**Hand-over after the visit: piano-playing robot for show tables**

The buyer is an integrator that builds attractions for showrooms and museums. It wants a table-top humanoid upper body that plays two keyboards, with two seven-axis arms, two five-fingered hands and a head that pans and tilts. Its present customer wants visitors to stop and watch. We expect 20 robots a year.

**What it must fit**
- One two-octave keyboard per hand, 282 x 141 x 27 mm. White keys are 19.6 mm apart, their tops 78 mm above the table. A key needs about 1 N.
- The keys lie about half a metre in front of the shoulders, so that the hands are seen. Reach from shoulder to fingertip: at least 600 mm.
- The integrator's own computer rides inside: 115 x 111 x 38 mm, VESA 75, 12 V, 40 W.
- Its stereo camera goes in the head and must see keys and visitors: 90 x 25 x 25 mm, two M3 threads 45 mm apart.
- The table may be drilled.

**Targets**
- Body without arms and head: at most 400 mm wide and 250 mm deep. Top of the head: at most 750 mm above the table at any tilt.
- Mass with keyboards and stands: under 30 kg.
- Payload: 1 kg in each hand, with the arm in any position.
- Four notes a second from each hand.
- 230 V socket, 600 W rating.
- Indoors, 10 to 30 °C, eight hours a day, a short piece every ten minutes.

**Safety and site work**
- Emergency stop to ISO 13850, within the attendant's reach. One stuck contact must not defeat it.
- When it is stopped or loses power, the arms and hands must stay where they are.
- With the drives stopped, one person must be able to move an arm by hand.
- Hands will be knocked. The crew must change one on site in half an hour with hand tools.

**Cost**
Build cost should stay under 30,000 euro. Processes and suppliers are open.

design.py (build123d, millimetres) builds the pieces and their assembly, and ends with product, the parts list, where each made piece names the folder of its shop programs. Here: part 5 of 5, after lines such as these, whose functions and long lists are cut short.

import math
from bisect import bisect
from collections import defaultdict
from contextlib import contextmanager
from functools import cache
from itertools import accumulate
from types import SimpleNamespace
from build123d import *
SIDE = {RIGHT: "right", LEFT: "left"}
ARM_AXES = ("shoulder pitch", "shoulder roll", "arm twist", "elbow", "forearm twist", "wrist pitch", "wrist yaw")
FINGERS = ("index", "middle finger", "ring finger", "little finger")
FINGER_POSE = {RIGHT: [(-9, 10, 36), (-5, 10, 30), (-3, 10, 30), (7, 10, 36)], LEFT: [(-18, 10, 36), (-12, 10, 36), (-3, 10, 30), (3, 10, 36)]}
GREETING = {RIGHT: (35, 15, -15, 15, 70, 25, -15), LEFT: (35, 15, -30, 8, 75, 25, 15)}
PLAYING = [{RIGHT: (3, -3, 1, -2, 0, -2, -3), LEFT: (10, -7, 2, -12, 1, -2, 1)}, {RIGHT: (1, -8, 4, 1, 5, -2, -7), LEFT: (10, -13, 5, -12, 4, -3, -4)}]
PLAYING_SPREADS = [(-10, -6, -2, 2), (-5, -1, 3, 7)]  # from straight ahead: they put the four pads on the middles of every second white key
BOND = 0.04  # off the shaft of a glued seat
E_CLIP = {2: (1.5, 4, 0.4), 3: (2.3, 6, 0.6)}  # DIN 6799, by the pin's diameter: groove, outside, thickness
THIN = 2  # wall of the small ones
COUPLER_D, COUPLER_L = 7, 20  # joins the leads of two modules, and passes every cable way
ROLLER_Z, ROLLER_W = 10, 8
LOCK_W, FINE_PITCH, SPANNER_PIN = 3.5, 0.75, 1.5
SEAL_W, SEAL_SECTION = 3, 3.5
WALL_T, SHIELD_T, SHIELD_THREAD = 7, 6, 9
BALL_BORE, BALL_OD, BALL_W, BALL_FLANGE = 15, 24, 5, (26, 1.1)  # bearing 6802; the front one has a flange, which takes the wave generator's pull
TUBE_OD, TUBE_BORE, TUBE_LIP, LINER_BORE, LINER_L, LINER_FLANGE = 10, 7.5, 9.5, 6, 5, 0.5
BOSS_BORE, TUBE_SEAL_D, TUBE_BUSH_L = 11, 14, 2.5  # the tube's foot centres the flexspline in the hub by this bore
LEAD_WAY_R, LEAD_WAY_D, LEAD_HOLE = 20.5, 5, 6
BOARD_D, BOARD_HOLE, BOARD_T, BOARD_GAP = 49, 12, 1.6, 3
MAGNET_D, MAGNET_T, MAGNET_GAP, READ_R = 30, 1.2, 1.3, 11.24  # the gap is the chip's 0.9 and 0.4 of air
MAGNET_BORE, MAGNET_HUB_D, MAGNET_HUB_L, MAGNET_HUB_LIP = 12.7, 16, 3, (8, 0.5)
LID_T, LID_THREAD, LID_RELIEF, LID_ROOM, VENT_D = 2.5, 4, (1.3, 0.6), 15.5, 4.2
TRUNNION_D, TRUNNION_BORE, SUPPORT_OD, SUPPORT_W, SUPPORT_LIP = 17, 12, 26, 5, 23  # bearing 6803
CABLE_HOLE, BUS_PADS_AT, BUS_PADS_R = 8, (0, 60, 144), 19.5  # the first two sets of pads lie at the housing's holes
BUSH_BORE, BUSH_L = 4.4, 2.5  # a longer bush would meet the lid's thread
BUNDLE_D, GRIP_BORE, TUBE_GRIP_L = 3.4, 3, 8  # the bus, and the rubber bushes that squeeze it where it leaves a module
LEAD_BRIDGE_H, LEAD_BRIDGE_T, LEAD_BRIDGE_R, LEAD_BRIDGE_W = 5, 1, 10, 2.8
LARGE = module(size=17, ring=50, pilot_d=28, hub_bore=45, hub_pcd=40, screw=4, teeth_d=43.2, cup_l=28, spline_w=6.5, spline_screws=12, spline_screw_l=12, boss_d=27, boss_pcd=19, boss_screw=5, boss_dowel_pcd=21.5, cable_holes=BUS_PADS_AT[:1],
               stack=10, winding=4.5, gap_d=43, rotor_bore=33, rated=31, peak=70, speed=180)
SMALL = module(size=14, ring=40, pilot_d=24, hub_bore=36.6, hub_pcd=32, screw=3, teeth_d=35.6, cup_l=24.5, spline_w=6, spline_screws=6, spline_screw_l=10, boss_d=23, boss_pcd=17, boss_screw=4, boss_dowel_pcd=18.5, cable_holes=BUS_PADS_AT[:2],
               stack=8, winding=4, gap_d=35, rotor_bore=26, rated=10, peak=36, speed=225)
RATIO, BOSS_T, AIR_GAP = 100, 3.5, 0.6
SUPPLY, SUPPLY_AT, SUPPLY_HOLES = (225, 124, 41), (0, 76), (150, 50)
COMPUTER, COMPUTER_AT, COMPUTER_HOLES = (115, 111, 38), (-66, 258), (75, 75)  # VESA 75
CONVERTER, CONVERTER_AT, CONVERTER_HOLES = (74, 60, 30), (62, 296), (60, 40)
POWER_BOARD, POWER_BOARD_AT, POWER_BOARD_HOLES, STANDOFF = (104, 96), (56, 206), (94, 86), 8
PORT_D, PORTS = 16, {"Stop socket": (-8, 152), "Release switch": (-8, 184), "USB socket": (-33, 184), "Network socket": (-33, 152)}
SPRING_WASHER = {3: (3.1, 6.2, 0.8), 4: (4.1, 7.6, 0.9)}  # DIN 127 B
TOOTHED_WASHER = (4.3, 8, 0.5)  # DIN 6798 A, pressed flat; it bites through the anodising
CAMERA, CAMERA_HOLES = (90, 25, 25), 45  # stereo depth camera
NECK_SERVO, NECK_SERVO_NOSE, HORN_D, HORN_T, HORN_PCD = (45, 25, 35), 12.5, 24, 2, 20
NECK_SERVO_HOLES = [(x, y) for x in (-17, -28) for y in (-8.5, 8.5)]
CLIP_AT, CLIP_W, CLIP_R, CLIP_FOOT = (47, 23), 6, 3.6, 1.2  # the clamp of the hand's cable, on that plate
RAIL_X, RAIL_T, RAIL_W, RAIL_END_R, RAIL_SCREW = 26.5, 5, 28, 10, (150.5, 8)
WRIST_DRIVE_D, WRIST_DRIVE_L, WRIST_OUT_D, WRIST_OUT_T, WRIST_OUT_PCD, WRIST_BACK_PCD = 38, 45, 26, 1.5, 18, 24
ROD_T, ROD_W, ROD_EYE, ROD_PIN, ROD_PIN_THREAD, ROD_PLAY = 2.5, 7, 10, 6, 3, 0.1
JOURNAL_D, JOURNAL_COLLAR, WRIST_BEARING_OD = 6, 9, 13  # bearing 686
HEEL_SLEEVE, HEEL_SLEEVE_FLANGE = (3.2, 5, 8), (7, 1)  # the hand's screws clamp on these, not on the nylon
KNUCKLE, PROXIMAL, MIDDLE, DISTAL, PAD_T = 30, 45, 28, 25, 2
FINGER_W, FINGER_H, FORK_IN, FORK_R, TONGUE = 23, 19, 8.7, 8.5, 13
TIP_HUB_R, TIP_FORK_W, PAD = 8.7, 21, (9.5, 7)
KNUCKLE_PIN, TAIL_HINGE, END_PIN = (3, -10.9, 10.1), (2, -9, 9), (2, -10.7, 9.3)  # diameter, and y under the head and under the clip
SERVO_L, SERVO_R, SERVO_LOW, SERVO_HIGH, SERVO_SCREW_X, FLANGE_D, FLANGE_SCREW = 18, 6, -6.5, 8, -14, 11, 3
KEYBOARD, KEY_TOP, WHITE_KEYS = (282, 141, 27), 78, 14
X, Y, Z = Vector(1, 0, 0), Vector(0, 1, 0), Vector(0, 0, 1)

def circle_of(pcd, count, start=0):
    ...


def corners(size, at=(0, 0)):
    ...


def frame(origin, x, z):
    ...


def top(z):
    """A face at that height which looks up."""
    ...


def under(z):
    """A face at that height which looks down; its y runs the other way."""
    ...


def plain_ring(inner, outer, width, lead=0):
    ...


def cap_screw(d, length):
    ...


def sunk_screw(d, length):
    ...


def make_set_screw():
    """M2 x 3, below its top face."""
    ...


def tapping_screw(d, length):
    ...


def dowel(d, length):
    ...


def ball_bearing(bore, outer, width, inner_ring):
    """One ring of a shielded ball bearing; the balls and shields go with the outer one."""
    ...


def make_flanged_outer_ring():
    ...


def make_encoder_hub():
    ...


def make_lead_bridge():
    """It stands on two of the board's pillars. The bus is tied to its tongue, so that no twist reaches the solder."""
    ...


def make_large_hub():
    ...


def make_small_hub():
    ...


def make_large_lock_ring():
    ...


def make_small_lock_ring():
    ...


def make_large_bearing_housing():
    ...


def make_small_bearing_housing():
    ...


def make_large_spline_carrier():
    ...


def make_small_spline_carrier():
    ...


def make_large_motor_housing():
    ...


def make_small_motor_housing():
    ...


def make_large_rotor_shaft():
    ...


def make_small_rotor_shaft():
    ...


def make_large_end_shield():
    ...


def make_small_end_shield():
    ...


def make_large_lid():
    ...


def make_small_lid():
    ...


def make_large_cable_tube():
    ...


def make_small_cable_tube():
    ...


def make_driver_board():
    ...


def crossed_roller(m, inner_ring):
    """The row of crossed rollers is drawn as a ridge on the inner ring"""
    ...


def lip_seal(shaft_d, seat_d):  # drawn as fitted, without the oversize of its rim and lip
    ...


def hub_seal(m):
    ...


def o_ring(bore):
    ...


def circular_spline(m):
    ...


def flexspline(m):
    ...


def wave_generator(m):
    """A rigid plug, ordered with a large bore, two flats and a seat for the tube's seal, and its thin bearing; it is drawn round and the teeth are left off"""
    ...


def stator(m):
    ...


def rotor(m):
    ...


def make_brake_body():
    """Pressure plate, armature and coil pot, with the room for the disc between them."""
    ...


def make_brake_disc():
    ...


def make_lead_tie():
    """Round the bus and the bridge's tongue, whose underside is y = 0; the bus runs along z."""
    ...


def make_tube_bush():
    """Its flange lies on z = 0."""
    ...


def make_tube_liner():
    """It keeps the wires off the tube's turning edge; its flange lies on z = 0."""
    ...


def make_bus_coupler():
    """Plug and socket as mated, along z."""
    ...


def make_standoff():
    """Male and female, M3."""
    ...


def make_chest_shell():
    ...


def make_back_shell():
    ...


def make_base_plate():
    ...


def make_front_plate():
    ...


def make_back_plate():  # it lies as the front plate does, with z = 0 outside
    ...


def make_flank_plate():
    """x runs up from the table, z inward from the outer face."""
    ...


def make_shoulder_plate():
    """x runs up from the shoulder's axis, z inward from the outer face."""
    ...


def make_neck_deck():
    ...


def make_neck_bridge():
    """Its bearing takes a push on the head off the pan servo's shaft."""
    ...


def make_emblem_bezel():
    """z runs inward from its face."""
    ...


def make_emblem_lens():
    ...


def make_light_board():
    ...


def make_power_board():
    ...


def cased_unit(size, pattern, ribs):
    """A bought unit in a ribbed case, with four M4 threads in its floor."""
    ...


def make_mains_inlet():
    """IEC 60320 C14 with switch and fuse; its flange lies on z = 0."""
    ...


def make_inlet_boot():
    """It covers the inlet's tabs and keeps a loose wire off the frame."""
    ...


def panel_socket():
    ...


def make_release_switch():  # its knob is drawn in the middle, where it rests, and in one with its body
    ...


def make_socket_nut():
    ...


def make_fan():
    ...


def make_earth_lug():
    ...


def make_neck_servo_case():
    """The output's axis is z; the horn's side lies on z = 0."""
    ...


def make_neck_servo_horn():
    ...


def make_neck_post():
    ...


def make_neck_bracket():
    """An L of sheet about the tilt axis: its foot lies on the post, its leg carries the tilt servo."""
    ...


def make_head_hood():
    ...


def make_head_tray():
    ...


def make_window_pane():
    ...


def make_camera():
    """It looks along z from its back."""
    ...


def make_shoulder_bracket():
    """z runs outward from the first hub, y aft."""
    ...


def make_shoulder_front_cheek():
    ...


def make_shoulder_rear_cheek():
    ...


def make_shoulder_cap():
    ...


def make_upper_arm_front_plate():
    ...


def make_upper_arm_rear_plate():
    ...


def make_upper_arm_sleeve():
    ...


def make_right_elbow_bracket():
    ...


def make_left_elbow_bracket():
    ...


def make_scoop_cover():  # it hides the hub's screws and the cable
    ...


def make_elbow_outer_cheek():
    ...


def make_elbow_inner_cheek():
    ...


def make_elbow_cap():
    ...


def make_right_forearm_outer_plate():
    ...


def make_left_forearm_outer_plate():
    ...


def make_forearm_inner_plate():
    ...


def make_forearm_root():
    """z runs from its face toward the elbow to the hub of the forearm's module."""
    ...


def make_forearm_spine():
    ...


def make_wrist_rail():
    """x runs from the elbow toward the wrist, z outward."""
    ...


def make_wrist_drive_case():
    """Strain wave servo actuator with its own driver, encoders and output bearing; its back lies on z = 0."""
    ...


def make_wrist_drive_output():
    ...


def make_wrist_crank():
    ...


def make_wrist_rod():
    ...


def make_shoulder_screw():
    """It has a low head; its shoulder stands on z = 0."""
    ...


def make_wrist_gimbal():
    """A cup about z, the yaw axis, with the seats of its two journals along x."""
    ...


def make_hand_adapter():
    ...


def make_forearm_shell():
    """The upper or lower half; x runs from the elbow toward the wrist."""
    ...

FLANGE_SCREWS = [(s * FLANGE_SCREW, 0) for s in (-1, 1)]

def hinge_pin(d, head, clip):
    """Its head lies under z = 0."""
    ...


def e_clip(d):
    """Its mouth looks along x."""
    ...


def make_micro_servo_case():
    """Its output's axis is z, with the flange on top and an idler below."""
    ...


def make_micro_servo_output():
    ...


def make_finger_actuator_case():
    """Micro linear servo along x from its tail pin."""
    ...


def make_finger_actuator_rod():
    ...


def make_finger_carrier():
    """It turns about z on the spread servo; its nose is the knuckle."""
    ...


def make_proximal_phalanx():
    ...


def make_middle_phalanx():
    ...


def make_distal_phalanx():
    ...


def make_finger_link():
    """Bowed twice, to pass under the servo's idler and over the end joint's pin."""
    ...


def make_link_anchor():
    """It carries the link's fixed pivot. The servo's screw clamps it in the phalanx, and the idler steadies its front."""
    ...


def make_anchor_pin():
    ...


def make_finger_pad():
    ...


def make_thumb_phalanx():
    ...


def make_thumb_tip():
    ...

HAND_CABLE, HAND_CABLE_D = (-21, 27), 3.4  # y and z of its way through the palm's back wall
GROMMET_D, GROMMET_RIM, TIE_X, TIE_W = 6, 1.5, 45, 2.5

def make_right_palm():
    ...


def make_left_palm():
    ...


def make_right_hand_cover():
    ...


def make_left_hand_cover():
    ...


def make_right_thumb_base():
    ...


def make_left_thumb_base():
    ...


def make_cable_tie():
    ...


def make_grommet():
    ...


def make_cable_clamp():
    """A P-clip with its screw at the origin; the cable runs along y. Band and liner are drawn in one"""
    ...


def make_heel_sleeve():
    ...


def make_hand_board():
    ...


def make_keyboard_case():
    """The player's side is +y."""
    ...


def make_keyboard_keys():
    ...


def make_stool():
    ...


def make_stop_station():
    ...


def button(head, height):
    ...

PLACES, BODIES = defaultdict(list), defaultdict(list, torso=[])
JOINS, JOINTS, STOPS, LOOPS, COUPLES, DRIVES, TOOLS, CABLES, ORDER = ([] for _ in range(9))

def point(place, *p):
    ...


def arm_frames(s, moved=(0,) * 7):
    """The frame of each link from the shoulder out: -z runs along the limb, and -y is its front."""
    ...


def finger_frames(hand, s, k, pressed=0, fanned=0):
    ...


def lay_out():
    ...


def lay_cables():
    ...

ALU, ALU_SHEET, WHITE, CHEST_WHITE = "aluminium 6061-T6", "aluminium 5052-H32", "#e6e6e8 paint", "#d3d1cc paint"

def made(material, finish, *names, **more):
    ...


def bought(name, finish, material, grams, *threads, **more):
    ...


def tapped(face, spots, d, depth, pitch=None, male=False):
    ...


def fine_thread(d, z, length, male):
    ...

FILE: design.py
def module_pieces(size, m, motor, grams):
    reducer, roller = f"strain wave reducer component set, high-torque cup type, size {m.size}, {RATIO}:1", f"crossed roller bearing {m.ring} x {m.roller_od} x {ROLLER_W}"
    return {
        **made(ALU, "aluminium", f"{size} hub", threads=fine_thread(m.ring, ROLLER_Z + ROLLER_W + LOCK_W, LOCK_W, True)),
        **made(ALU, "aluminium", f"{size} lock ring", threads=fine_thread(m.ring, LOCK_W, LOCK_W, False)),
        **made(ALU, WHITE, f"{size} bearing housing"),
        **made("aluminium 7075-T6", WHITE, f"{size} spline carrier"),
        **made(ALU, WHITE, f"{size} motor housing", threads=fine_thread(m.lid_thread, m.lid_z, LID_THREAD, False)),
        **made(ALU, WHITE, f"{size} lid", threads=fine_thread(m.lid_thread, 0, LID_THREAD, True)),
        **made("aluminium 7075-T6", "aluminium", f"{size} rotor shaft"),
        **made(ALU, "aluminium", f"{size} end shield"),
        **made("stainless steel 303", "stainless steel", f"{size} cable tube"),
        **{f"{size} {part}": bought(name, finish, material, g) for g, (part, name, finish, material) in zip(grams, (
            ("circular spline", reducer, "blackened steel", "steel"), ("flexspline", reducer, "steel", "steel"), ("wave generator", reducer, "steel", "steel"),
            ("stator", motor, "copper", "steel"), ("rotor", motor, "nickel", "steel"), ("output bearing outer ring", roller, "steel", "steel"), ("output bearing inner ring", roller, "steel", "steel"),
            ("lip seal", f"rotary lip seal {m.hub_d} x {m.hub_d + 2 * SEAL_SECTION:g} x {SEAL_W}, NBR", "black rubber", "rubber NBR")))},
        f"{size} O-ring": {"bought": f"ORING {m.roller_od}x1"},
        f"{size} spline O-ring": {"bought": f"ORING {m.core_d}x1"},
    }


def pieces():
    micro, linear = "micro bus servo 12 V 0.6 A, coreless motor, steel gears, flange and idler, 0.5 N m", "micro linear servo actuator 12 V 1 A, lead screw, 16 mm stroke, 100 N peak, 36 mm/s"
    neck, wrist = "serial bus servo 12 V 2 A, steel gears, 2 N m", "strain wave servo actuator size 8, 100:1, 4.8 N m peak, 48 V 1 A, with driver and encoders, CAN"
    brake, keyboard, station = "thin hollow spring-applied holding brake 46 x 10, 48 V 6 W, 0.5 N m", "24-key USB MIDI keyboard", "control station with latching emergency stop (2 NC) and start button (2 NO)"
    bright = ("Sunk screw M2x6", "Sunk screw M2x10", "Sunk screw M3x12", "Cap screw M2x5")
    standard = {"Cap screw": "ISO4762", "Sunk screw": "ISO10642", "Set screw": "ISO4026", "Tapping screw": "TAPPING", "Pin": "ISO2338"}
    return {
        **made("PA12", CHEST_WHITE, "Chest shell", "Back shell"),
        **made("PA12", "#8fa3b3 paint", "Emblem bezel"),
        **made("PA12", WHITE, "Head hood", "Head tray", "Shoulder cap", "Elbow cap", "Forearm shell", "Finger carrier", "Proximal phalanx", "Middle phalanx", "Distal phalanx", "Thumb phalanx", "Thumb tip",
               *(f"{side} {part}" for side in ("Right", "Left") for part in ("palm", "hand cover", "thumb base"))),
        **made(ALU, "aluminium", "Base plate", "Flank plate", "Front plate", "Back plate", "Neck deck", "Neck bridge", "Neck post", "Forearm spine"),
        **made("aluminium 7075-T6", "aluminium", "Wrist crank"),
        **made("phosphor bronze", "bronze", "Wrist rod", "Link anchor", "Finger link"),
        **made(ALU, WHITE, "Shoulder plate", "Shoulder bracket", "Shoulder front cheek", "Shoulder rear cheek", "Upper arm front plate", "Upper arm rear plate", "Upper arm sleeve", "Right elbow bracket", "Left elbow bracket",
               "Elbow outer cheek", "Elbow inner cheek", "Right forearm outer plate", "Left forearm outer plate", "Forearm inner plate", "Forearm root", "Wrist rail", "Wrist gimbal", "Hand adapter"),
        **made(ALU_SHEET, "aluminium", "Neck bracket"),
        **made(ALU_SHEET, WHITE, "Scoop cover"),
        **made("stainless steel 304", "stainless steel", "Lead bridge"),
        **made("stainless steel 303", "stainless steel", "Encoder hub", "Anchor pin"),
        **made("rubber", "#dcdcdc rubber", "Finger pad"),
        **made("acrylic", "#a8dcff plastic", "Emblem lens"),
        **made("acrylic", "black plastic", "Window pane"),
        **made("FR4", "green plastic", "Driver board", "Power board", "Hand board", "Light board"),
        **module_pieces("Large", LARGE, "frameless torque motor 60 x 10, 48 V 5.5 A, 0.5 N m", (62, 34, 50, 138, 54, 42, 38, 2)),
        **module_pieces("Small", SMALL, "frameless torque motor 50 x 8, 48 V 3.4 A, 0.25 N m", (37, 21, 32, 83, 32, 35, 31, 2)),
        **{name: {"bought": f"{code} {name.split()[-1]}", **({"finish": "stainless steel"} if name in bright else {})} for kind, code in standard.items() for name in PLACES if name.startswith(kind)},
        **{f"{name} bearing {part} ring": {"bought": f"BEARING {code}"} for name, code in (("Rotor", 6802), ("Neck", 6802), ("Support", 6803), ("Wrist", 686)) for part in ("outer", "inner")},
        **{f"Flanged bearing {part} ring": bought(f"flanged ball bearing F6802-2RS, {BALL_BORE} x {BALL_OD} x {BALL_W}, P5", "steel", "steel", grams) for part, grams in (("outer", 5.5), ("inner", 2.5))},
        "Brake body": bought(brake, "blackened steel", "steel", 72),
        "Brake disc": bought(brake, "steel", "steel", 10),
        "Shaft magnet": bought(f"nonius encoder disc {MAGNET_D} x {MAGNET_BORE} x {MAGNET_T}, 32 and 31 pole pairs, on a steel back", "dark grey plastic", "steel", 3.5),
        "Tube seal": bought(f"rotary lip seal {TUBE_OD} x {TUBE_SEAL_D} x {SEAL_W}, FKM", "black rubber", "rubber FKM", 0.2),
        "Tube bush": bought(f"flanged nylon plain bush {TUBE_OD} x {BOARD_HOLE} x {TUBE_BUSH_L}", "dark grey plastic", "PA6", 0.2),
        "Tube liner": bought(f"slit flanged nylon bush {TUBE_BORE} x {LINER_BORE} x {LINER_L}", "white plastic", "PA6", 0.1),
        **{piece: bought(f"slit rubber strain relief bush {d:g} x {GRIP_BORE} x {length:g}", "black rubber", "rubber NBR", grams)
           for piece, d, length, grams in (("Cable bush", CABLE_HOLE, BUSH_L, 0.1), ("Tube grip", TUBE_BORE, TUBE_GRIP_L, 0.4), ("Lid grip", TRUNNION_BORE, SUPPORT_W, 0.6))},
        "Lead bush": bought(f"nylon bush {LEAD_HOLE} x {BUSH_BORE} x {SHIELD_T}", "white plastic", "PA6", 0.1),
        "Bus coupler": bought(f"keyed in-line plug and socket {COUPLER_D} x {COUPLER_L}, 60 V, 2 poles of 7 A and 4 of 2 A", "black plastic", "PA6", 2),
        "Cable tie": bought("cable tie 2.5 x 100, cut short", "black plastic", "PA6", 0.1),
        "Lead tie": bought("cable tie 1.8 x 71, cut short", "black plastic", "PA6", 0.05),
        "Grommet": bought(f"slit rubber grommet, for a {GROMMET_D} hole in a {THIN} wall and a {HAND_CABLE_D} cable", "black rubber", "rubber NBR", 0.2),
        "Cable clamp": bought(f"rubber-lined P-clip for a {HAND_CABLE_D} cable, {CLIP_W} wide, M3", "black plastic", "steel", 1),
        "Heel sleeve": bought(f"flanged compression limiter M3, {HEEL_SLEEVE[1]} x {HEEL_SLEEVE[2]}", "brass", "brass", 0.9),
        "Board spacer": bought(f"round spacer 4 x 2.2 x {BOARD_GAP}", "aluminium", "aluminium", 0.1),
        "Bridge spacer": bought(f"round spacer 4 x 2.2 x {LEAD_BRIDGE_H}", "aluminium", "aluminium", 0.1),
        "Standoff": bought("male-female hexagon standoff M3 x 8 + 6", "brass", "brass", 1.7, tapped(top(STANDOFF), [(0, 0)], 3, 6), tapped(top(0), [(0, 0)], 3, 6, male=True)),
        "Shoulder screw": bought("low-head shoulder screw 6 x 2.7, M4", "steel", "steel", 1.4, tapped(top(0), [(0, 0)], 4, ROD_PIN_THREAD, male=True)),
        "Wrist drive case": bought(wrist, "aluminium", "aluminium", 170, tapped(under(0), circle_of(WRIST_BACK_PCD, 4, 45), 3, 6)),
        "Wrist drive output": bought(wrist, "steel", "steel", 30, tapped(top(WRIST_DRIVE_L), circle_of(WRIST_OUT_PCD, 4, 45), 3, 6)),
        "Micro servo case": bought(micro, "black plastic", "aluminium", 9, tapped(top(SERVO_HIGH), [(SERVO_SCREW_X, 0)], 2, SERVO_HIGH - SERVO_LOW)),
        "Micro servo output": bought(micro, "dark grey plastic", "aluminium", 2, tapped(top(FORK_IN), FLANGE_SCREWS, 2, 4.2), tapped(under(-FORK_IN), [(0, 0)], 2, 4.2)),
        **{f"Hinge pin {d}x{clip - head:g}": bought(f"headed hinge pin {d} x {clip - head:g}, grooved for an E-clip, stainless", "stainless steel", "stainless steel 303", round(0.14 * d * d, 1)) for d, head, clip in (KNUCKLE_PIN, TAIL_HINGE, END_PIN)},
        **{f"E-clip {groove}": {"bought": f"DIN6799 {groove}"} for groove, *_ in E_CLIP.values()},
        "Finger actuator case": bought(linear, "black plastic", "aluminium", 19),
        "Finger actuator rod": bought(linear, "steel", "steel", 3),
        "Neck servo case": bought(neck, "black plastic", "PA6", 52, tapped(top(0), NECK_SERVO_HOLES, 2.5, 6), tapped(under(-NECK_SERVO[2]), NECK_SERVO_HOLES, 2.5, 6)),
        "Neck servo horn": bought(neck, "aluminium", "aluminium", 6, tapped(top(HORN_T), circle_of(HORN_PCD, 4, 45), 2.5, 5)),
        "Camera": bought("stereo depth camera, USB 5 V 3.5 W", "dark grey paint", "aluminium", 72, tapped(under(0), [(s * CAMERA_HOLES / 2, 0) for s in (-1, 1)], 3, 5)),
        "Power supply": bought("enclosed power supply 230 V to 48 V 12.5 A 600 W, with terminal cover", "aluminium", "aluminium", 950, tapped(under(0), corners(SUPPLY_HOLES), 4, 6)),
        "Computer": bought("mini computer 12 V 40 W with USB, Ethernet, two CAN ports, a serial port, a digital output and five inputs, VESA 75", "black paint", "aluminium", 520, tapped(under(0), corners(COMPUTER_HOLES), 4, 6)),
        "Converter": bought("DC converter 48 V to 12 V 10 A 120 W", "aluminium", "aluminium", 270, tapped(under(0), corners(CONVERTER_HOLES), 4, 6)),
        "Mains inlet": bought("IEC 60320 C14 inlet 250 V with switch and 6.3 A fuse", "black plastic", "PA6", 32),
        "Inlet boot": bought("insulating boot for a C14 inlet with switch", "black rubber", "rubber", 12),
        **{piece: bought(name, finish, material, 12, tapped(top(0), [(0, 0)], PORT_D, 12, 1, True)) for piece, name, finish, material in (
            ("Stop socket", "circular panel socket GX16, 6 poles", "nickel", "zinc"), ("USB socket", "USB-C panel socket M16 x 1, with lead", "nickel", "zinc"),
            ("Network socket", "Ethernet panel socket M12, X-coded, mounting thread M16 x 1, with lead", "nickel", "zinc"),
            ("Release switch", "panel selector switch 16 mm, 3 positions, spring return, 4 NO, 60 V 1 A", "black plastic", "PA6"))},
        "Socket nut": bought("thin nut M16 x 1", "nickel", "brass", 3, tapped(top(3), [(0, 0)], PORT_D, 3, 1)),
        "Fan": bought("fan 60 x 15, 12 V 1.5 W", "black plastic", "PBT-GF30", 30),
        "Earth lug": bought("ring terminal M4, 1.5 mm2", "tin", "copper", 1),
        **{f"Spring washer M{d}": bought(f"spring lock washer M{d}, DIN 127 B", "zinc steel", "steel", 0.2) for d in SPRING_WASHER},
        "Toothed washer M4": bought("toothed lock washer M4, DIN 6798 A", "zinc steel", "steel", 0.2),
        "Stop station": bought(station, "#e2dfd2 plastic", "ABS", 150),
        "Stop button": bought(station, "#c0283a plastic", "ABS", 40),
        "Start button": bought(station, "#1f9a5e plastic", "ABS", 25),
        "Keyboard case": bought(keyboard, "black plastic", "ABS", 380, prop=True),
        "Keyboard keys": bought(keyboard, "white plastic", "ABS", 150, prop=True),
        "Stool": bought("low wooden stand", "cherry", "cherry", 330, prop=True),
    }


def key_stroke(s, k, moved, spread):
    """How far a knuckle bends until its pad meets the keys."""
    hand = arm_frames(s, moved)[6] * frame((0, 0, 0), -Z, -Y)
    height = lambda pressed: min(point(finger_frames(hand, s, k, pressed, spread - FINGER_POSE[s][k][0])[4], DISTAL + PAD_T, y, z)[2] for y, z in corners(PAD))
    return next(half / 2 for half in range(100) if height((half + 1) / 2) < KEY_TOP)


def show():
    arms = lambda moved: {f"{SIDE[s]} {axis}": angle for s in SIDE for axis, angle in zip(ARM_AXES, moved[s])}
    fingers = lambda joint, angle: {f"{side} {finger} {joint}": angle for side in SIDE.values() for finger in FINGERS}
    thumbs = lambda *angles: {f"{side} thumb {joint}": angle for side in SIDE.values() for joint, angle in zip(("swing", "knuckle", "tip"), angles)}
    fan = lambda spreads: {f"{SIDE[s]} {finger} spread": spreads[k] - FINGER_POSE[s][k][0] for s in SIDE for k, finger in enumerate(FINGERS)}
    rest = {s: (0,) * 7 for s in SIDE}
    steps = [{"light": True, "seconds": 0.2},
             {"move": {**arms(GREETING), **thumbs(-70, -70, -40), **fan((-18, -6, 6, 14)), **fingers("middle joint", -25), "neck tilt": -46}, "seconds": 1.3},
             {"move": {**fingers("knuckle", 50), **fingers("middle joint", 35), "neck pan": 25}, "seconds": 0.5},
             {"move": {**fingers("knuckle", 0), **fingers("middle joint", 0), **fan(PLAYING_SPREADS[0]), **thumbs(0, 0, 0), "neck pan": -25}, "seconds": 0.5},
             {"move": {**arms(PLAYING[0]), "neck tilt": 0, "neck pan": -12}, "seconds": 1.2}]
    for moved, spreads, glance in zip(PLAYING, PLAYING_SPREADS, (-12, 12)):
        steps.append({"move": {**arms(moved), **fan(spreads), **fingers("knuckle", 0), "neck pan": glance}, "seconds": 0.35})
        for k in range(len(FINGERS)):
            steps.append({"move": {**fingers("knuckle", 0), **{f"{SIDE[s]} {FINGERS[k]} knuckle": key_stroke(s, k, moved[s], spreads[k]) for s in SIDE}}, "seconds": 0.22})
        steps.append({"move": fingers("knuckle", 0), "seconds": 0.15})
    return steps + [{"move": {**arms(rest), **fingers("spread", 0), "neck pan": 0}, "seconds": 0.5}]


def copies(name, shape):
    return [place * shape for place in PLACES[name]]


if __name__ == "__main__":
    lay_out()
    lay_cables()
    assembly = Compound(children=[
        *copies("Back plate", make_back_plate()),  # Back plate
        *copies("Power supply", cased_unit(SUPPLY, SUPPLY_HOLES, 16)),  # Power supply
        *copies("Computer", cased_unit(COMPUTER, COMPUTER_HOLES, 10)),  # Computer
        *copies("Converter", cased_unit(CONVERTER, CONVERTER_HOLES, 8)),  # Converter
        *copies("Standoff", make_standoff()),  # Standoff
        *copies("Power board", make_power_board()),  # Power board
        *copies("Mains inlet", make_mains_inlet()),  # Mains inlet
        *copies("Inlet boot", make_inlet_boot()),  # Inlet boot
        *copies("Spring washer M3", plain_ring(*SPRING_WASHER[3])),  # Spring washer M3
        *copies("Stop socket", panel_socket()),  # Stop socket
        *copies("USB socket", panel_socket()),  # USB socket
        *copies("Network socket", panel_socket()),  # Network socket
        *copies("Release switch", make_release_switch()),  # Release switch
        *copies("Socket nut", make_socket_nut()),  # Socket nut
        *copies("Fan", make_fan()),  # Fan
        *copies("Spring washer M4", plain_ring(*SPRING_WASHER[4])),  # Spring washer M4
        *copies("Earth lug", make_earth_lug()),  # Earth lug
        *copies("Toothed washer M4", plain_ring(*TOOTHED_WASHER)),  # Toothed washer M4
        *copies("Chest shell", make_chest_shell()),  # Chest shell
        *copies("Emblem bezel", make_emblem_bezel()),  # Emblem bezel
        *copies("Emblem lens", make_emblem_lens()),  # Emblem lens
        *copies("Light board", make_light_board()),  # Light board
        *copies("Neck deck", make_neck_deck()),  # Neck deck
        *copies("Neck servo case", make_neck_servo_case()),  # Neck servo case
        *copies("Neck servo horn", make_neck_servo_horn()),  # Neck servo horn
        *copies("Neck post", make_neck_post()),  # Neck post
        *copies("Neck bridge", make_neck_bridge()),  # Neck bridge
        *copies("Neck bearing outer ring", ball_bearing(BALL_BORE, BALL_OD, BALL_W, False)),  # Neck bearing outer ring
        *copies("Neck bearing inner ring", ball_bearing(BALL_BORE, BALL_OD, BALL_W, True)),  # Neck bearing inner ring
        *copies("Large rotor shaft", make_large_rotor_shaft()),  # Large rotor shaft
        *copies("Large rotor", rotor(LARGE)),  # Large rotor
        *copies("Rotor bearing outer ring", ball_bearing(BALL_BORE, BALL_OD, BALL_W, False)),  # Rotor bearing outer ring
        *copies("Rotor bearing inner ring", ball_bearing(BALL_BORE, BALL_OD, BALL_W, True)),  # Rotor bearing inner ring
        *copies("Flanged bearing outer ring", make_flanged_outer_ring()),  # Flanged bearing outer ring
        *copies("Flanged bearing inner ring", ball_bearing(BALL_BORE, BALL_OD, BALL_W, True)),  # Flanged bearing inner ring
        *copies("Large bearing housing", make_large_bearing_housing()),  # Large bearing housing
        *copies("Large output bearing outer ring", crossed_roller(LARGE, False)),  # Large output bearing outer ring
        *copies("Large output bearing inner ring", crossed_roller(LARGE, True)),  # Large output bearing inner ring
        *copies("Large lip seal", hub_seal(LARGE)),  # Large lip seal
        *copies("Large hub", make_large_hub()),  # Large hub
        *copies("Large lock ring", make_large_lock_ring()),  # Large lock ring
        *copies("Large flexspline", flexspline(LARGE)),  # Large flexspline
        *copies("Large circular spline", circular_spline(LARGE)),  # Large circular spline
        *copies("Large wave generator", wave_generator(LARGE)),  # Large wave generator
        *copies("Large spline carrier", make_large_spline_carrier()),  # Large spline carrier
        *copies("Large O-ring", o_ring(LARGE.roller_od)),  # Large O-ring
        *copies("Large spline O-ring", o_ring(LARGE.core_d)),  # Large spline O-ring
        *copies("Large cable tube", make_large_cable_tube()),  # Large cable tube
        *copies("Large motor housing", make_large_motor_housing()),  # Large motor housing
        *copies("Large stator", stator(LARGE)),  # Large stator
        *copies("Large end shield", make_large_end_shield()),  # Large end shield
        *copies("Large lid", make_large_lid()),  # Large lid
        *copies("Lead bush", plain_ring(BUSH_BORE, LEAD_HOLE - BOND, SHIELD_T)),  # Lead bush
        *copies("Cable bush", plain_ring(GRIP_BORE, CABLE_HOLE - BOND, BUSH_L)),  # Cable bush

        *copies("Brake body", make_brake_body()),  # Brake body
        *copies("Brake disc", make_brake_disc()),  # Brake disc
        *copies("Shaft magnet", plain_ring(MAGNET_BORE, MAGNET_D, MAGNET_T)),  # Shaft magnet
        *copies("Board spacer", plain_ring(2.2, 4, BOARD_GAP)),  # Board spacer
        *copies("Driver board", make_driver_board()),  # Driver board
        *copies("Encoder hub", make_encoder_hub()),  # Encoder hub
        *copies("Bridge spacer", plain_ring(2.2, 4, LEAD_BRIDGE_H)),  # Bridge spacer
        *copies("Lead bridge", make_lead_bridge()),  # Lead bridge
        *copies("Lead tie", make_lead_tie()),  # Lead tie
        *copies("Tube grip", plain_ring(GRIP_BORE, TUBE_BORE - BOND, TUBE_GRIP_L)),  # Tube grip
        *copies("Lid grip", plain_ring(GRIP_BORE, TRUNNION_BORE - BOND, SUPPORT_W)),  # Lid grip
        *copies("Tube seal", lip_seal(TUBE_OD, TUBE_SEAL_D)),  # Tube seal
        *copies("Tube bush", make_tube_bush()),  # Tube bush
        *copies("Tube liner", make_tube_liner()),  # Tube liner
        *copies("Bus coupler", make_bus_coupler()),  # Bus coupler
        *copies("Shoulder plate", make_shoulder_plate()),  # Shoulder plate
        *copies("Base plate", make_base_plate()),  # Base plate
        *copies("Flank plate", make_flank_plate()),  # Flank plate
        *copies("Front plate", make_front_plate()),  # Front plate
        *copies("Back shell", make_back_shell()),  # Back shell
        *copies("Head tray", make_head_tray()),  # Head tray
        *copies("Camera", make_camera()),  # Camera
        *copies("Neck bracket", make_neck_bracket()),  # Neck bracket
        *copies("Head hood", make_head_hood()),  # Head hood
        *copies("Window pane", make_window_pane()),  # Window pane
        *copies("Small rotor shaft", make_small_rotor_shaft()),  # Small rotor shaft
        *copies("Small rotor", rotor(SMALL)),  # Small rotor
        *copies("Small bearing housing", make_small_bearing_housing()),  # Small bearing housing
        *copies("Small output bearing outer ring", crossed_roller(SMALL, False)),  # Small output bearing outer ring
        *copies("Small output bearing inner ring", crossed_roller(SMALL, True)),  # Small output bearing inner ring
        *copies("Small lip seal", hub_seal(SMALL)),  # Small lip seal
        *copies("Small hub", make_small_hub()),  # Small hub
        *copies("Small lock ring", make_small_lock_ring()),  # Small lock ring
        *copies("Small flexspline", flexspline(SMALL)),  # Small flexspline
        *copies("Small cable tube", make_small_cable_tube()),  # Small cable tube
        *copies("Small motor housing", make_small_motor_housing()),  # Small motor housing
        *copies("Small stator", stator(SMALL)),  # Small stator
        *copies("Small end shield", make_small_end_shield()),  # Small end shield
        *copies("Small wave generator", wave_generator(SMALL)),  # Small wave generator
        *copies("Small circular spline", circular_spline(SMALL)),  # Small circular spline
        *copies("Small O-ring", o_ring(SMALL.roller_od)),  # Small O-ring
        *copies("Small spline O-ring", o_ring(SMALL.core_d)),  # Small spline O-ring
        *copies("Small spline carrier", make_small_spline_carrier()),  # Small spline carrier
        *copies("Small lid", make_small_lid()),  # Small lid
        *copies("Upper arm sleeve", make_upper_arm_sleeve()),  # Upper arm sleeve
        *copies("Upper arm front plate", make_upper_arm_front_plate()),  # Upper arm front plate
        *copies("Upper arm rear plate", make_upper_arm_rear_plate()),  # Upper arm rear plate
        *copies("Right elbow bracket", make_right_elbow_bracket()),  # Right elbow bracket
        *copies("Scoop cover", make_scoop_cover()),  # Scoop cover
        *copies("Shoulder front cheek", make_shoulder_front_cheek()),  # Shoulder front cheek
        *copies("Wrist gimbal", make_wrist_gimbal()),  # Wrist gimbal
        *copies("Wrist drive case", make_wrist_drive_case()),  # Wrist drive case
        *copies("Wrist drive output", make_wrist_drive_output()),  # Wrist drive output
        *copies("Hand adapter", make_hand_adapter()),  # Hand adapter
        *copies("Wrist rail", make_wrist_rail()),  # Wrist rail
        *copies("Wrist bearing outer ring", ball_bearing(JOURNAL_D, WRIST_BEARING_OD, RAIL_T, False)),  # Wrist bearing outer ring
        *copies("Wrist bearing inner ring", ball_bearing(JOURNAL_D, WRIST_BEARING_OD, RAIL_T, True)),  # Wrist bearing inner ring
        *copies("Wrist crank", make_wrist_crank()),  # Wrist crank
        *copies("Wrist rod", make_wrist_rod()),  # Wrist rod
        *copies("Shoulder screw", make_shoulder_screw()),  # Shoulder screw
        *copies("Forearm spine", make_forearm_spine()),  # Forearm spine
        *copies("Forearm root", make_forearm_root()),  # Forearm root
        *copies("Right forearm outer plate", make_right_forearm_outer_plate()),  # Right forearm outer plate
        *copies("Forearm inner plate", make_forearm_inner_plate()),  # Forearm inner plate
        *copies("Elbow outer cheek", make_elbow_outer_cheek()),  # Elbow outer cheek
        *copies("Forearm shell", make_forearm_shell()),  # Forearm shell
        *copies("Right thumb base", make_right_thumb_base()),  # Right thumb base
        *copies("Micro servo case", make_micro_servo_case()),  # Micro servo case
        *copies("Micro servo output", make_micro_servo_output()),  # Micro servo output
        *copies("Thumb phalanx", make_thumb_phalanx()),  # Thumb phalanx
        *copies("Thumb tip", make_thumb_tip()),  # Thumb tip
        *copies("Finger pad", make_finger_pad()),  # Finger pad
        *copies("Proximal phalanx", make_proximal_phalanx()),  # Proximal phalanx
        *copies("Finger link", make_finger_link()),  # Finger link
        *copies("Link anchor", make_link_anchor()),  # Link anchor
        *copies("Anchor pin", make_anchor_pin()),  # Anchor pin
        *copies("Distal phalanx", make_distal_phalanx()),  # Distal phalanx
        *copies("Middle phalanx", make_middle_phalanx()),  # Middle phalanx
        *copies("Finger carrier", make_finger_carrier()),  # Finger carrier
        *copies("Finger actuator case", make_finger_actuator_case()),  # Finger actuator case
        *copies("Finger actuator rod", make_finger_actuator_rod()),  # Finger actuator rod
        *copies("Hinge pin 2x18", hinge_pin(*TAIL_HINGE)),  # Hinge pin 2x18
        *copies("Hinge pin 2x20", hinge_pin(*END_PIN)),  # Hinge pin 2x20
        *copies("Hinge pin 3x21", hinge_pin(*KNUCKLE_PIN)),  # Hinge pin 3x21
        *copies("E-clip 1.5", e_clip(2)),  # E-clip 1.5
        *copies("E-clip 2.3", e_clip(3)),  # E-clip 2.3
        *copies("Right palm", make_right_palm()),  # Right palm
        *copies("Hand board", make_hand_board()),  # Hand board
        *copies("Right hand cover", make_right_hand_cover()),  # Right hand cover
        *copies("Cable tie", make_cable_tie()),  # Cable tie
        *copies("Grommet", make_grommet()),  # Grommet
        *copies("Cable clamp", make_cable_clamp()),  # Cable clamp
        *copies("Heel sleeve", make_heel_sleeve()),  # Heel sleeve
        *copies("Shoulder bracket", make_shoulder_bracket()),  # Shoulder bracket
        *copies("Shoulder cap", make_shoulder_cap()),  # Shoulder cap
        *copies("Shoulder rear cheek", make_shoulder_rear_cheek()),  # Shoulder rear cheek
        *copies("Support bearing outer ring", ball_bearing(TRUNNION_D, SUPPORT_OD, SUPPORT_W, False)),  # Support bearing outer ring
        *copies("Support bearing inner ring", ball_bearing(TRUNNION_D, SUPPORT_OD, SUPPORT_W, True)),  # Support bearing inner ring
        *copies("Elbow cap", make_elbow_cap()),  # Elbow cap
        *copies("Elbow inner cheek", make_elbow_inner_cheek()),  # Elbow inner cheek
        *copies("Left elbow bracket", make_left_elbow_bracket()),  # Left elbow bracket
        *copies("Left forearm outer plate", make_left_forearm_outer_plate()),  # Left forearm outer plate
        *copies("Left thumb base", make_left_thumb_base()),  # Left thumb base
        *copies("Left palm", make_left_palm()),  # Left palm
        *copies("Left hand cover", make_left_hand_cover()),  # Left hand cover
        *copies("Stool", make_stool()),  # Stool
        *copies("Keyboard case", make_keyboard_case()),  # Keyboard case
        *copies("Keyboard keys", make_keyboard_keys()),  # Keyboard keys
        *copies("Stop station", make_stop_station()),  # Stop station
        *copies("Start button", button(29, 14)),  # Start button
        *copies("Stop button", button(36, 26)),  # Stop button
        *copies("Cap screw M2x5", cap_screw(2, 5)),  # Cap screw M2x5
        *copies("Cap screw M2x10", cap_screw(2, 10)),  # Cap screw M2x10
        *copies("Cap screw M2x20", cap_screw(2, 20)),  # Cap screw M2x20
        *copies("Cap screw M2x25", cap_screw(2, 25)),  # Cap screw M2x25
        *copies("Cap screw M2.5x6", cap_screw(2.5, 6)),  # Cap screw M2.5x6
        *copies("Cap screw M2.5x8", cap_screw(2.5, 8)),  # Cap screw M2.5x8
        *copies("Cap screw M2.5x12", cap_screw(2.5, 12)),  # Cap screw M2.5x12
        *copies("Cap screw M3x6", cap_screw(3, 6)),  # Cap screw M3x6
        *copies("Cap screw M3x8", cap_screw(3, 8)),  # Cap screw M3x8
        *copies("Cap screw M3x10", cap_screw(3, 10)),  # Cap screw M3x10
        *copies("Cap screw M3x12", cap_screw(3, 12)),  # Cap screw M3x12
        *copies("Cap screw M3x25", cap_screw(3, 25)),  # Cap screw M3x25
        *copies("Cap screw M3x35", cap_screw(3, 35)),  # Cap screw M3x35
        *copies("Cap screw M4x8", cap_screw(4, 8)),  # Cap screw M4x8
        *copies("Cap screw M4x12", cap_screw(4, 12)),  # Cap screw M4x12
        *copies("Cap screw M4x16", cap_screw(4, 16)),  # Cap screw M4x16
        *copies("Cap screw M4x20", cap_screw(4, 20)),  # Cap screw M4x20
        *copies("Cap screw M4x35", cap_screw(4, 35)),  # Cap screw M4x35
        *copies("Cap screw M5x12", cap_screw(5, 12)),  # Cap screw M5x12
        *copies("Set screw M2x3", make_set_screw()),  # Set screw M2x3
        *copies("Pin 2x6", dowel(2, 6)),  # Pin 2x6
        *copies("Pin 2x12", dowel(2, 12)),  # Pin 2x12
        *copies("Pin 3x10", dowel(3, 10)),  # Pin 3x10
        *copies("Pin 3x16", dowel(3, 16)),  # Pin 3x16
        *copies("Pin 5x8", dowel(5, 8)),  # Pin 5x8
        *copies("Pin 6x12", dowel(6, 12)),  # Pin 6x12
        *copies("Sunk screw M2x6", sunk_screw(2, 6)),  # Sunk screw M2x6
        *copies("Sunk screw M2x10", sunk_screw(2, 10)),  # Sunk screw M2x10
        *copies("Sunk screw M2.5x10", sunk_screw(2.5, 10)),  # Sunk screw M2.5x10
        *copies("Sunk screw M3x8", sunk_screw(3, 8)),  # Sunk screw M3x8
        *copies("Sunk screw M3x10", sunk_screw(3, 10)),  # Sunk screw M3x10
        *copies("Sunk screw M3x12", sunk_screw(3, 12)),  # Sunk screw M3x12
        *copies("Sunk screw M4x12", sunk_screw(4, 12)),  # Sunk screw M4x12
        *copies("Sunk screw M4x16", sunk_screw(4, 16)),  # Sunk screw M4x16
        *copies("Tapping screw 2.2x6.5", tapping_screw(2.2, 6.5)),  # Tapping screw 2.2x6.5
        *copies("Tapping screw 2.2x9.5", tapping_screw(2.2, 9.5)),  # Tapping screw 2.2x9.5
        *copies("Tapping screw 2.9x9.5", tapping_screw(2.9, 9.5)),  # Tapping screw 2.9x9.5
        *copies("Tapping screw 2.9x13", tapping_screw(2.9, 13)),  # Tapping screw 2.9x13
    ])
    product = {
        "name": "Dual-arm piano-playing robot torso",
        "yearly": 20,
        "pieces": pieces(),
        "bodies": dict(BODIES),
        # "glue" is retaining compound on metal seats, and cyanoacrylate or epoxy on plastics.
        "joins": JOINS,
        "joints": JOINTS,
        "stops": STOPS,
        "loops": LOOPS,
        "couples": COUPLES,
        # The modules' ratings are their reducers'; motor x 100 x 0.7 gives 35 and 17 N m. Wrists, fingers and neck have no brakes.
        "drives": DRIVES,
        "tools": TOOLS,
        # Rails
        #   230 V, 6.3 A: inlet with switch and fuse, under a boot, to the supply; earth to a screw of its own in the back plate, and from a second one to the supply.
        #   48 V, 12.5 A: supply to the power board.
        #   48 V, 3 A: its own fuse, to the converter; from there 12 V, 10 A to the computer, and 5 V by USB to the camera.
        #   12 V, 0.6 A: made on the power board, for the fan, the light board and the stop loop.
        #   48 V drives, 10 A, for all 46 drives: through K4 of stop channel 2 and then K1 of channel 1. Start latches K2, which precharges through a PTC; K1 follows after a delay. A 5 A fuse for each arm, and a chopper for braking energy.
        #   48 V brakes, 2 A: through K3 of stop channel 2 and then K5 of channel 1. Start latches K3, and K4 with it; K5 closes with K1. They feed the brake coils and the modules' gate drivers; without either the brakes are on.
        #   The stop button opens both channels, and so does the computer's enable; the computer reads both latches, both rails and, through diodes on one input, the links between K4 and K1 and between K3 and K5. It gives no enable if a contact has stuck.
        #   48 V release, 1 A: ahead of both channels, through two contacts in series for each arm. While the switch on the back is held to one side, that arm's brakes are open and it can be led by hand.
        #   Both reach an arm's brake wire through 1.8 ohms on the power board, so that it doesn't ring when a contact closes.
        #   12 V, 5 A: made on the power board from the drives' rail, for the two neck servos; each has its own 2.5 A fuse, 3 A plug and AWG 22 lead, with the serial line in it.
        #   12 V, 3 x 4 A: made on each hand board from the drives' rail, for its fifteen finger drives (10.6 A in all), each behind a 1 A fuse. A thermal cut-out on the board switches the converters off at 80 degrees until the next start.
        #   5 V and 3.3 V: stepped down from 48 V on each driver and hand board.
        # Loads
        #   Each arm's bus (48 V in AWG 20; CAN and the two brake wires in AWG 26) runs from board to board through the hollow shafts, and on to the two wrist actuators.
        #   Each driver board carries its module's motor (three soldered leads; 4.9 A at rated torque, 11 A at the peak),
        #   its brake (48 V, 0.13 A to release and half that to hold open; on when dead or in reset) and both encoder chips.
        #   The hand cable leaves the elbow's board; each finger drive has a lead of 12 V, ground and data to the hand board.
        #   The stop station has one six-core lead to the power board; the computer has one for both CAN lines, the neck's line, its enable and the five signals that it reads.
        "cables": CABLES,
        "order": ORDER,
        "show": show(),
        "stands": False,
        "mounted": ["Base plate-1", "Stool-1", "Stool-2"],
        "beside": ["Stop station-1", "Start button-1", "Stop button-1"],
        "spec": {"grams": 26000, "volts": 230, "watts": 600, "mates": [["Computer-1", "VESA 75"]]},
    }
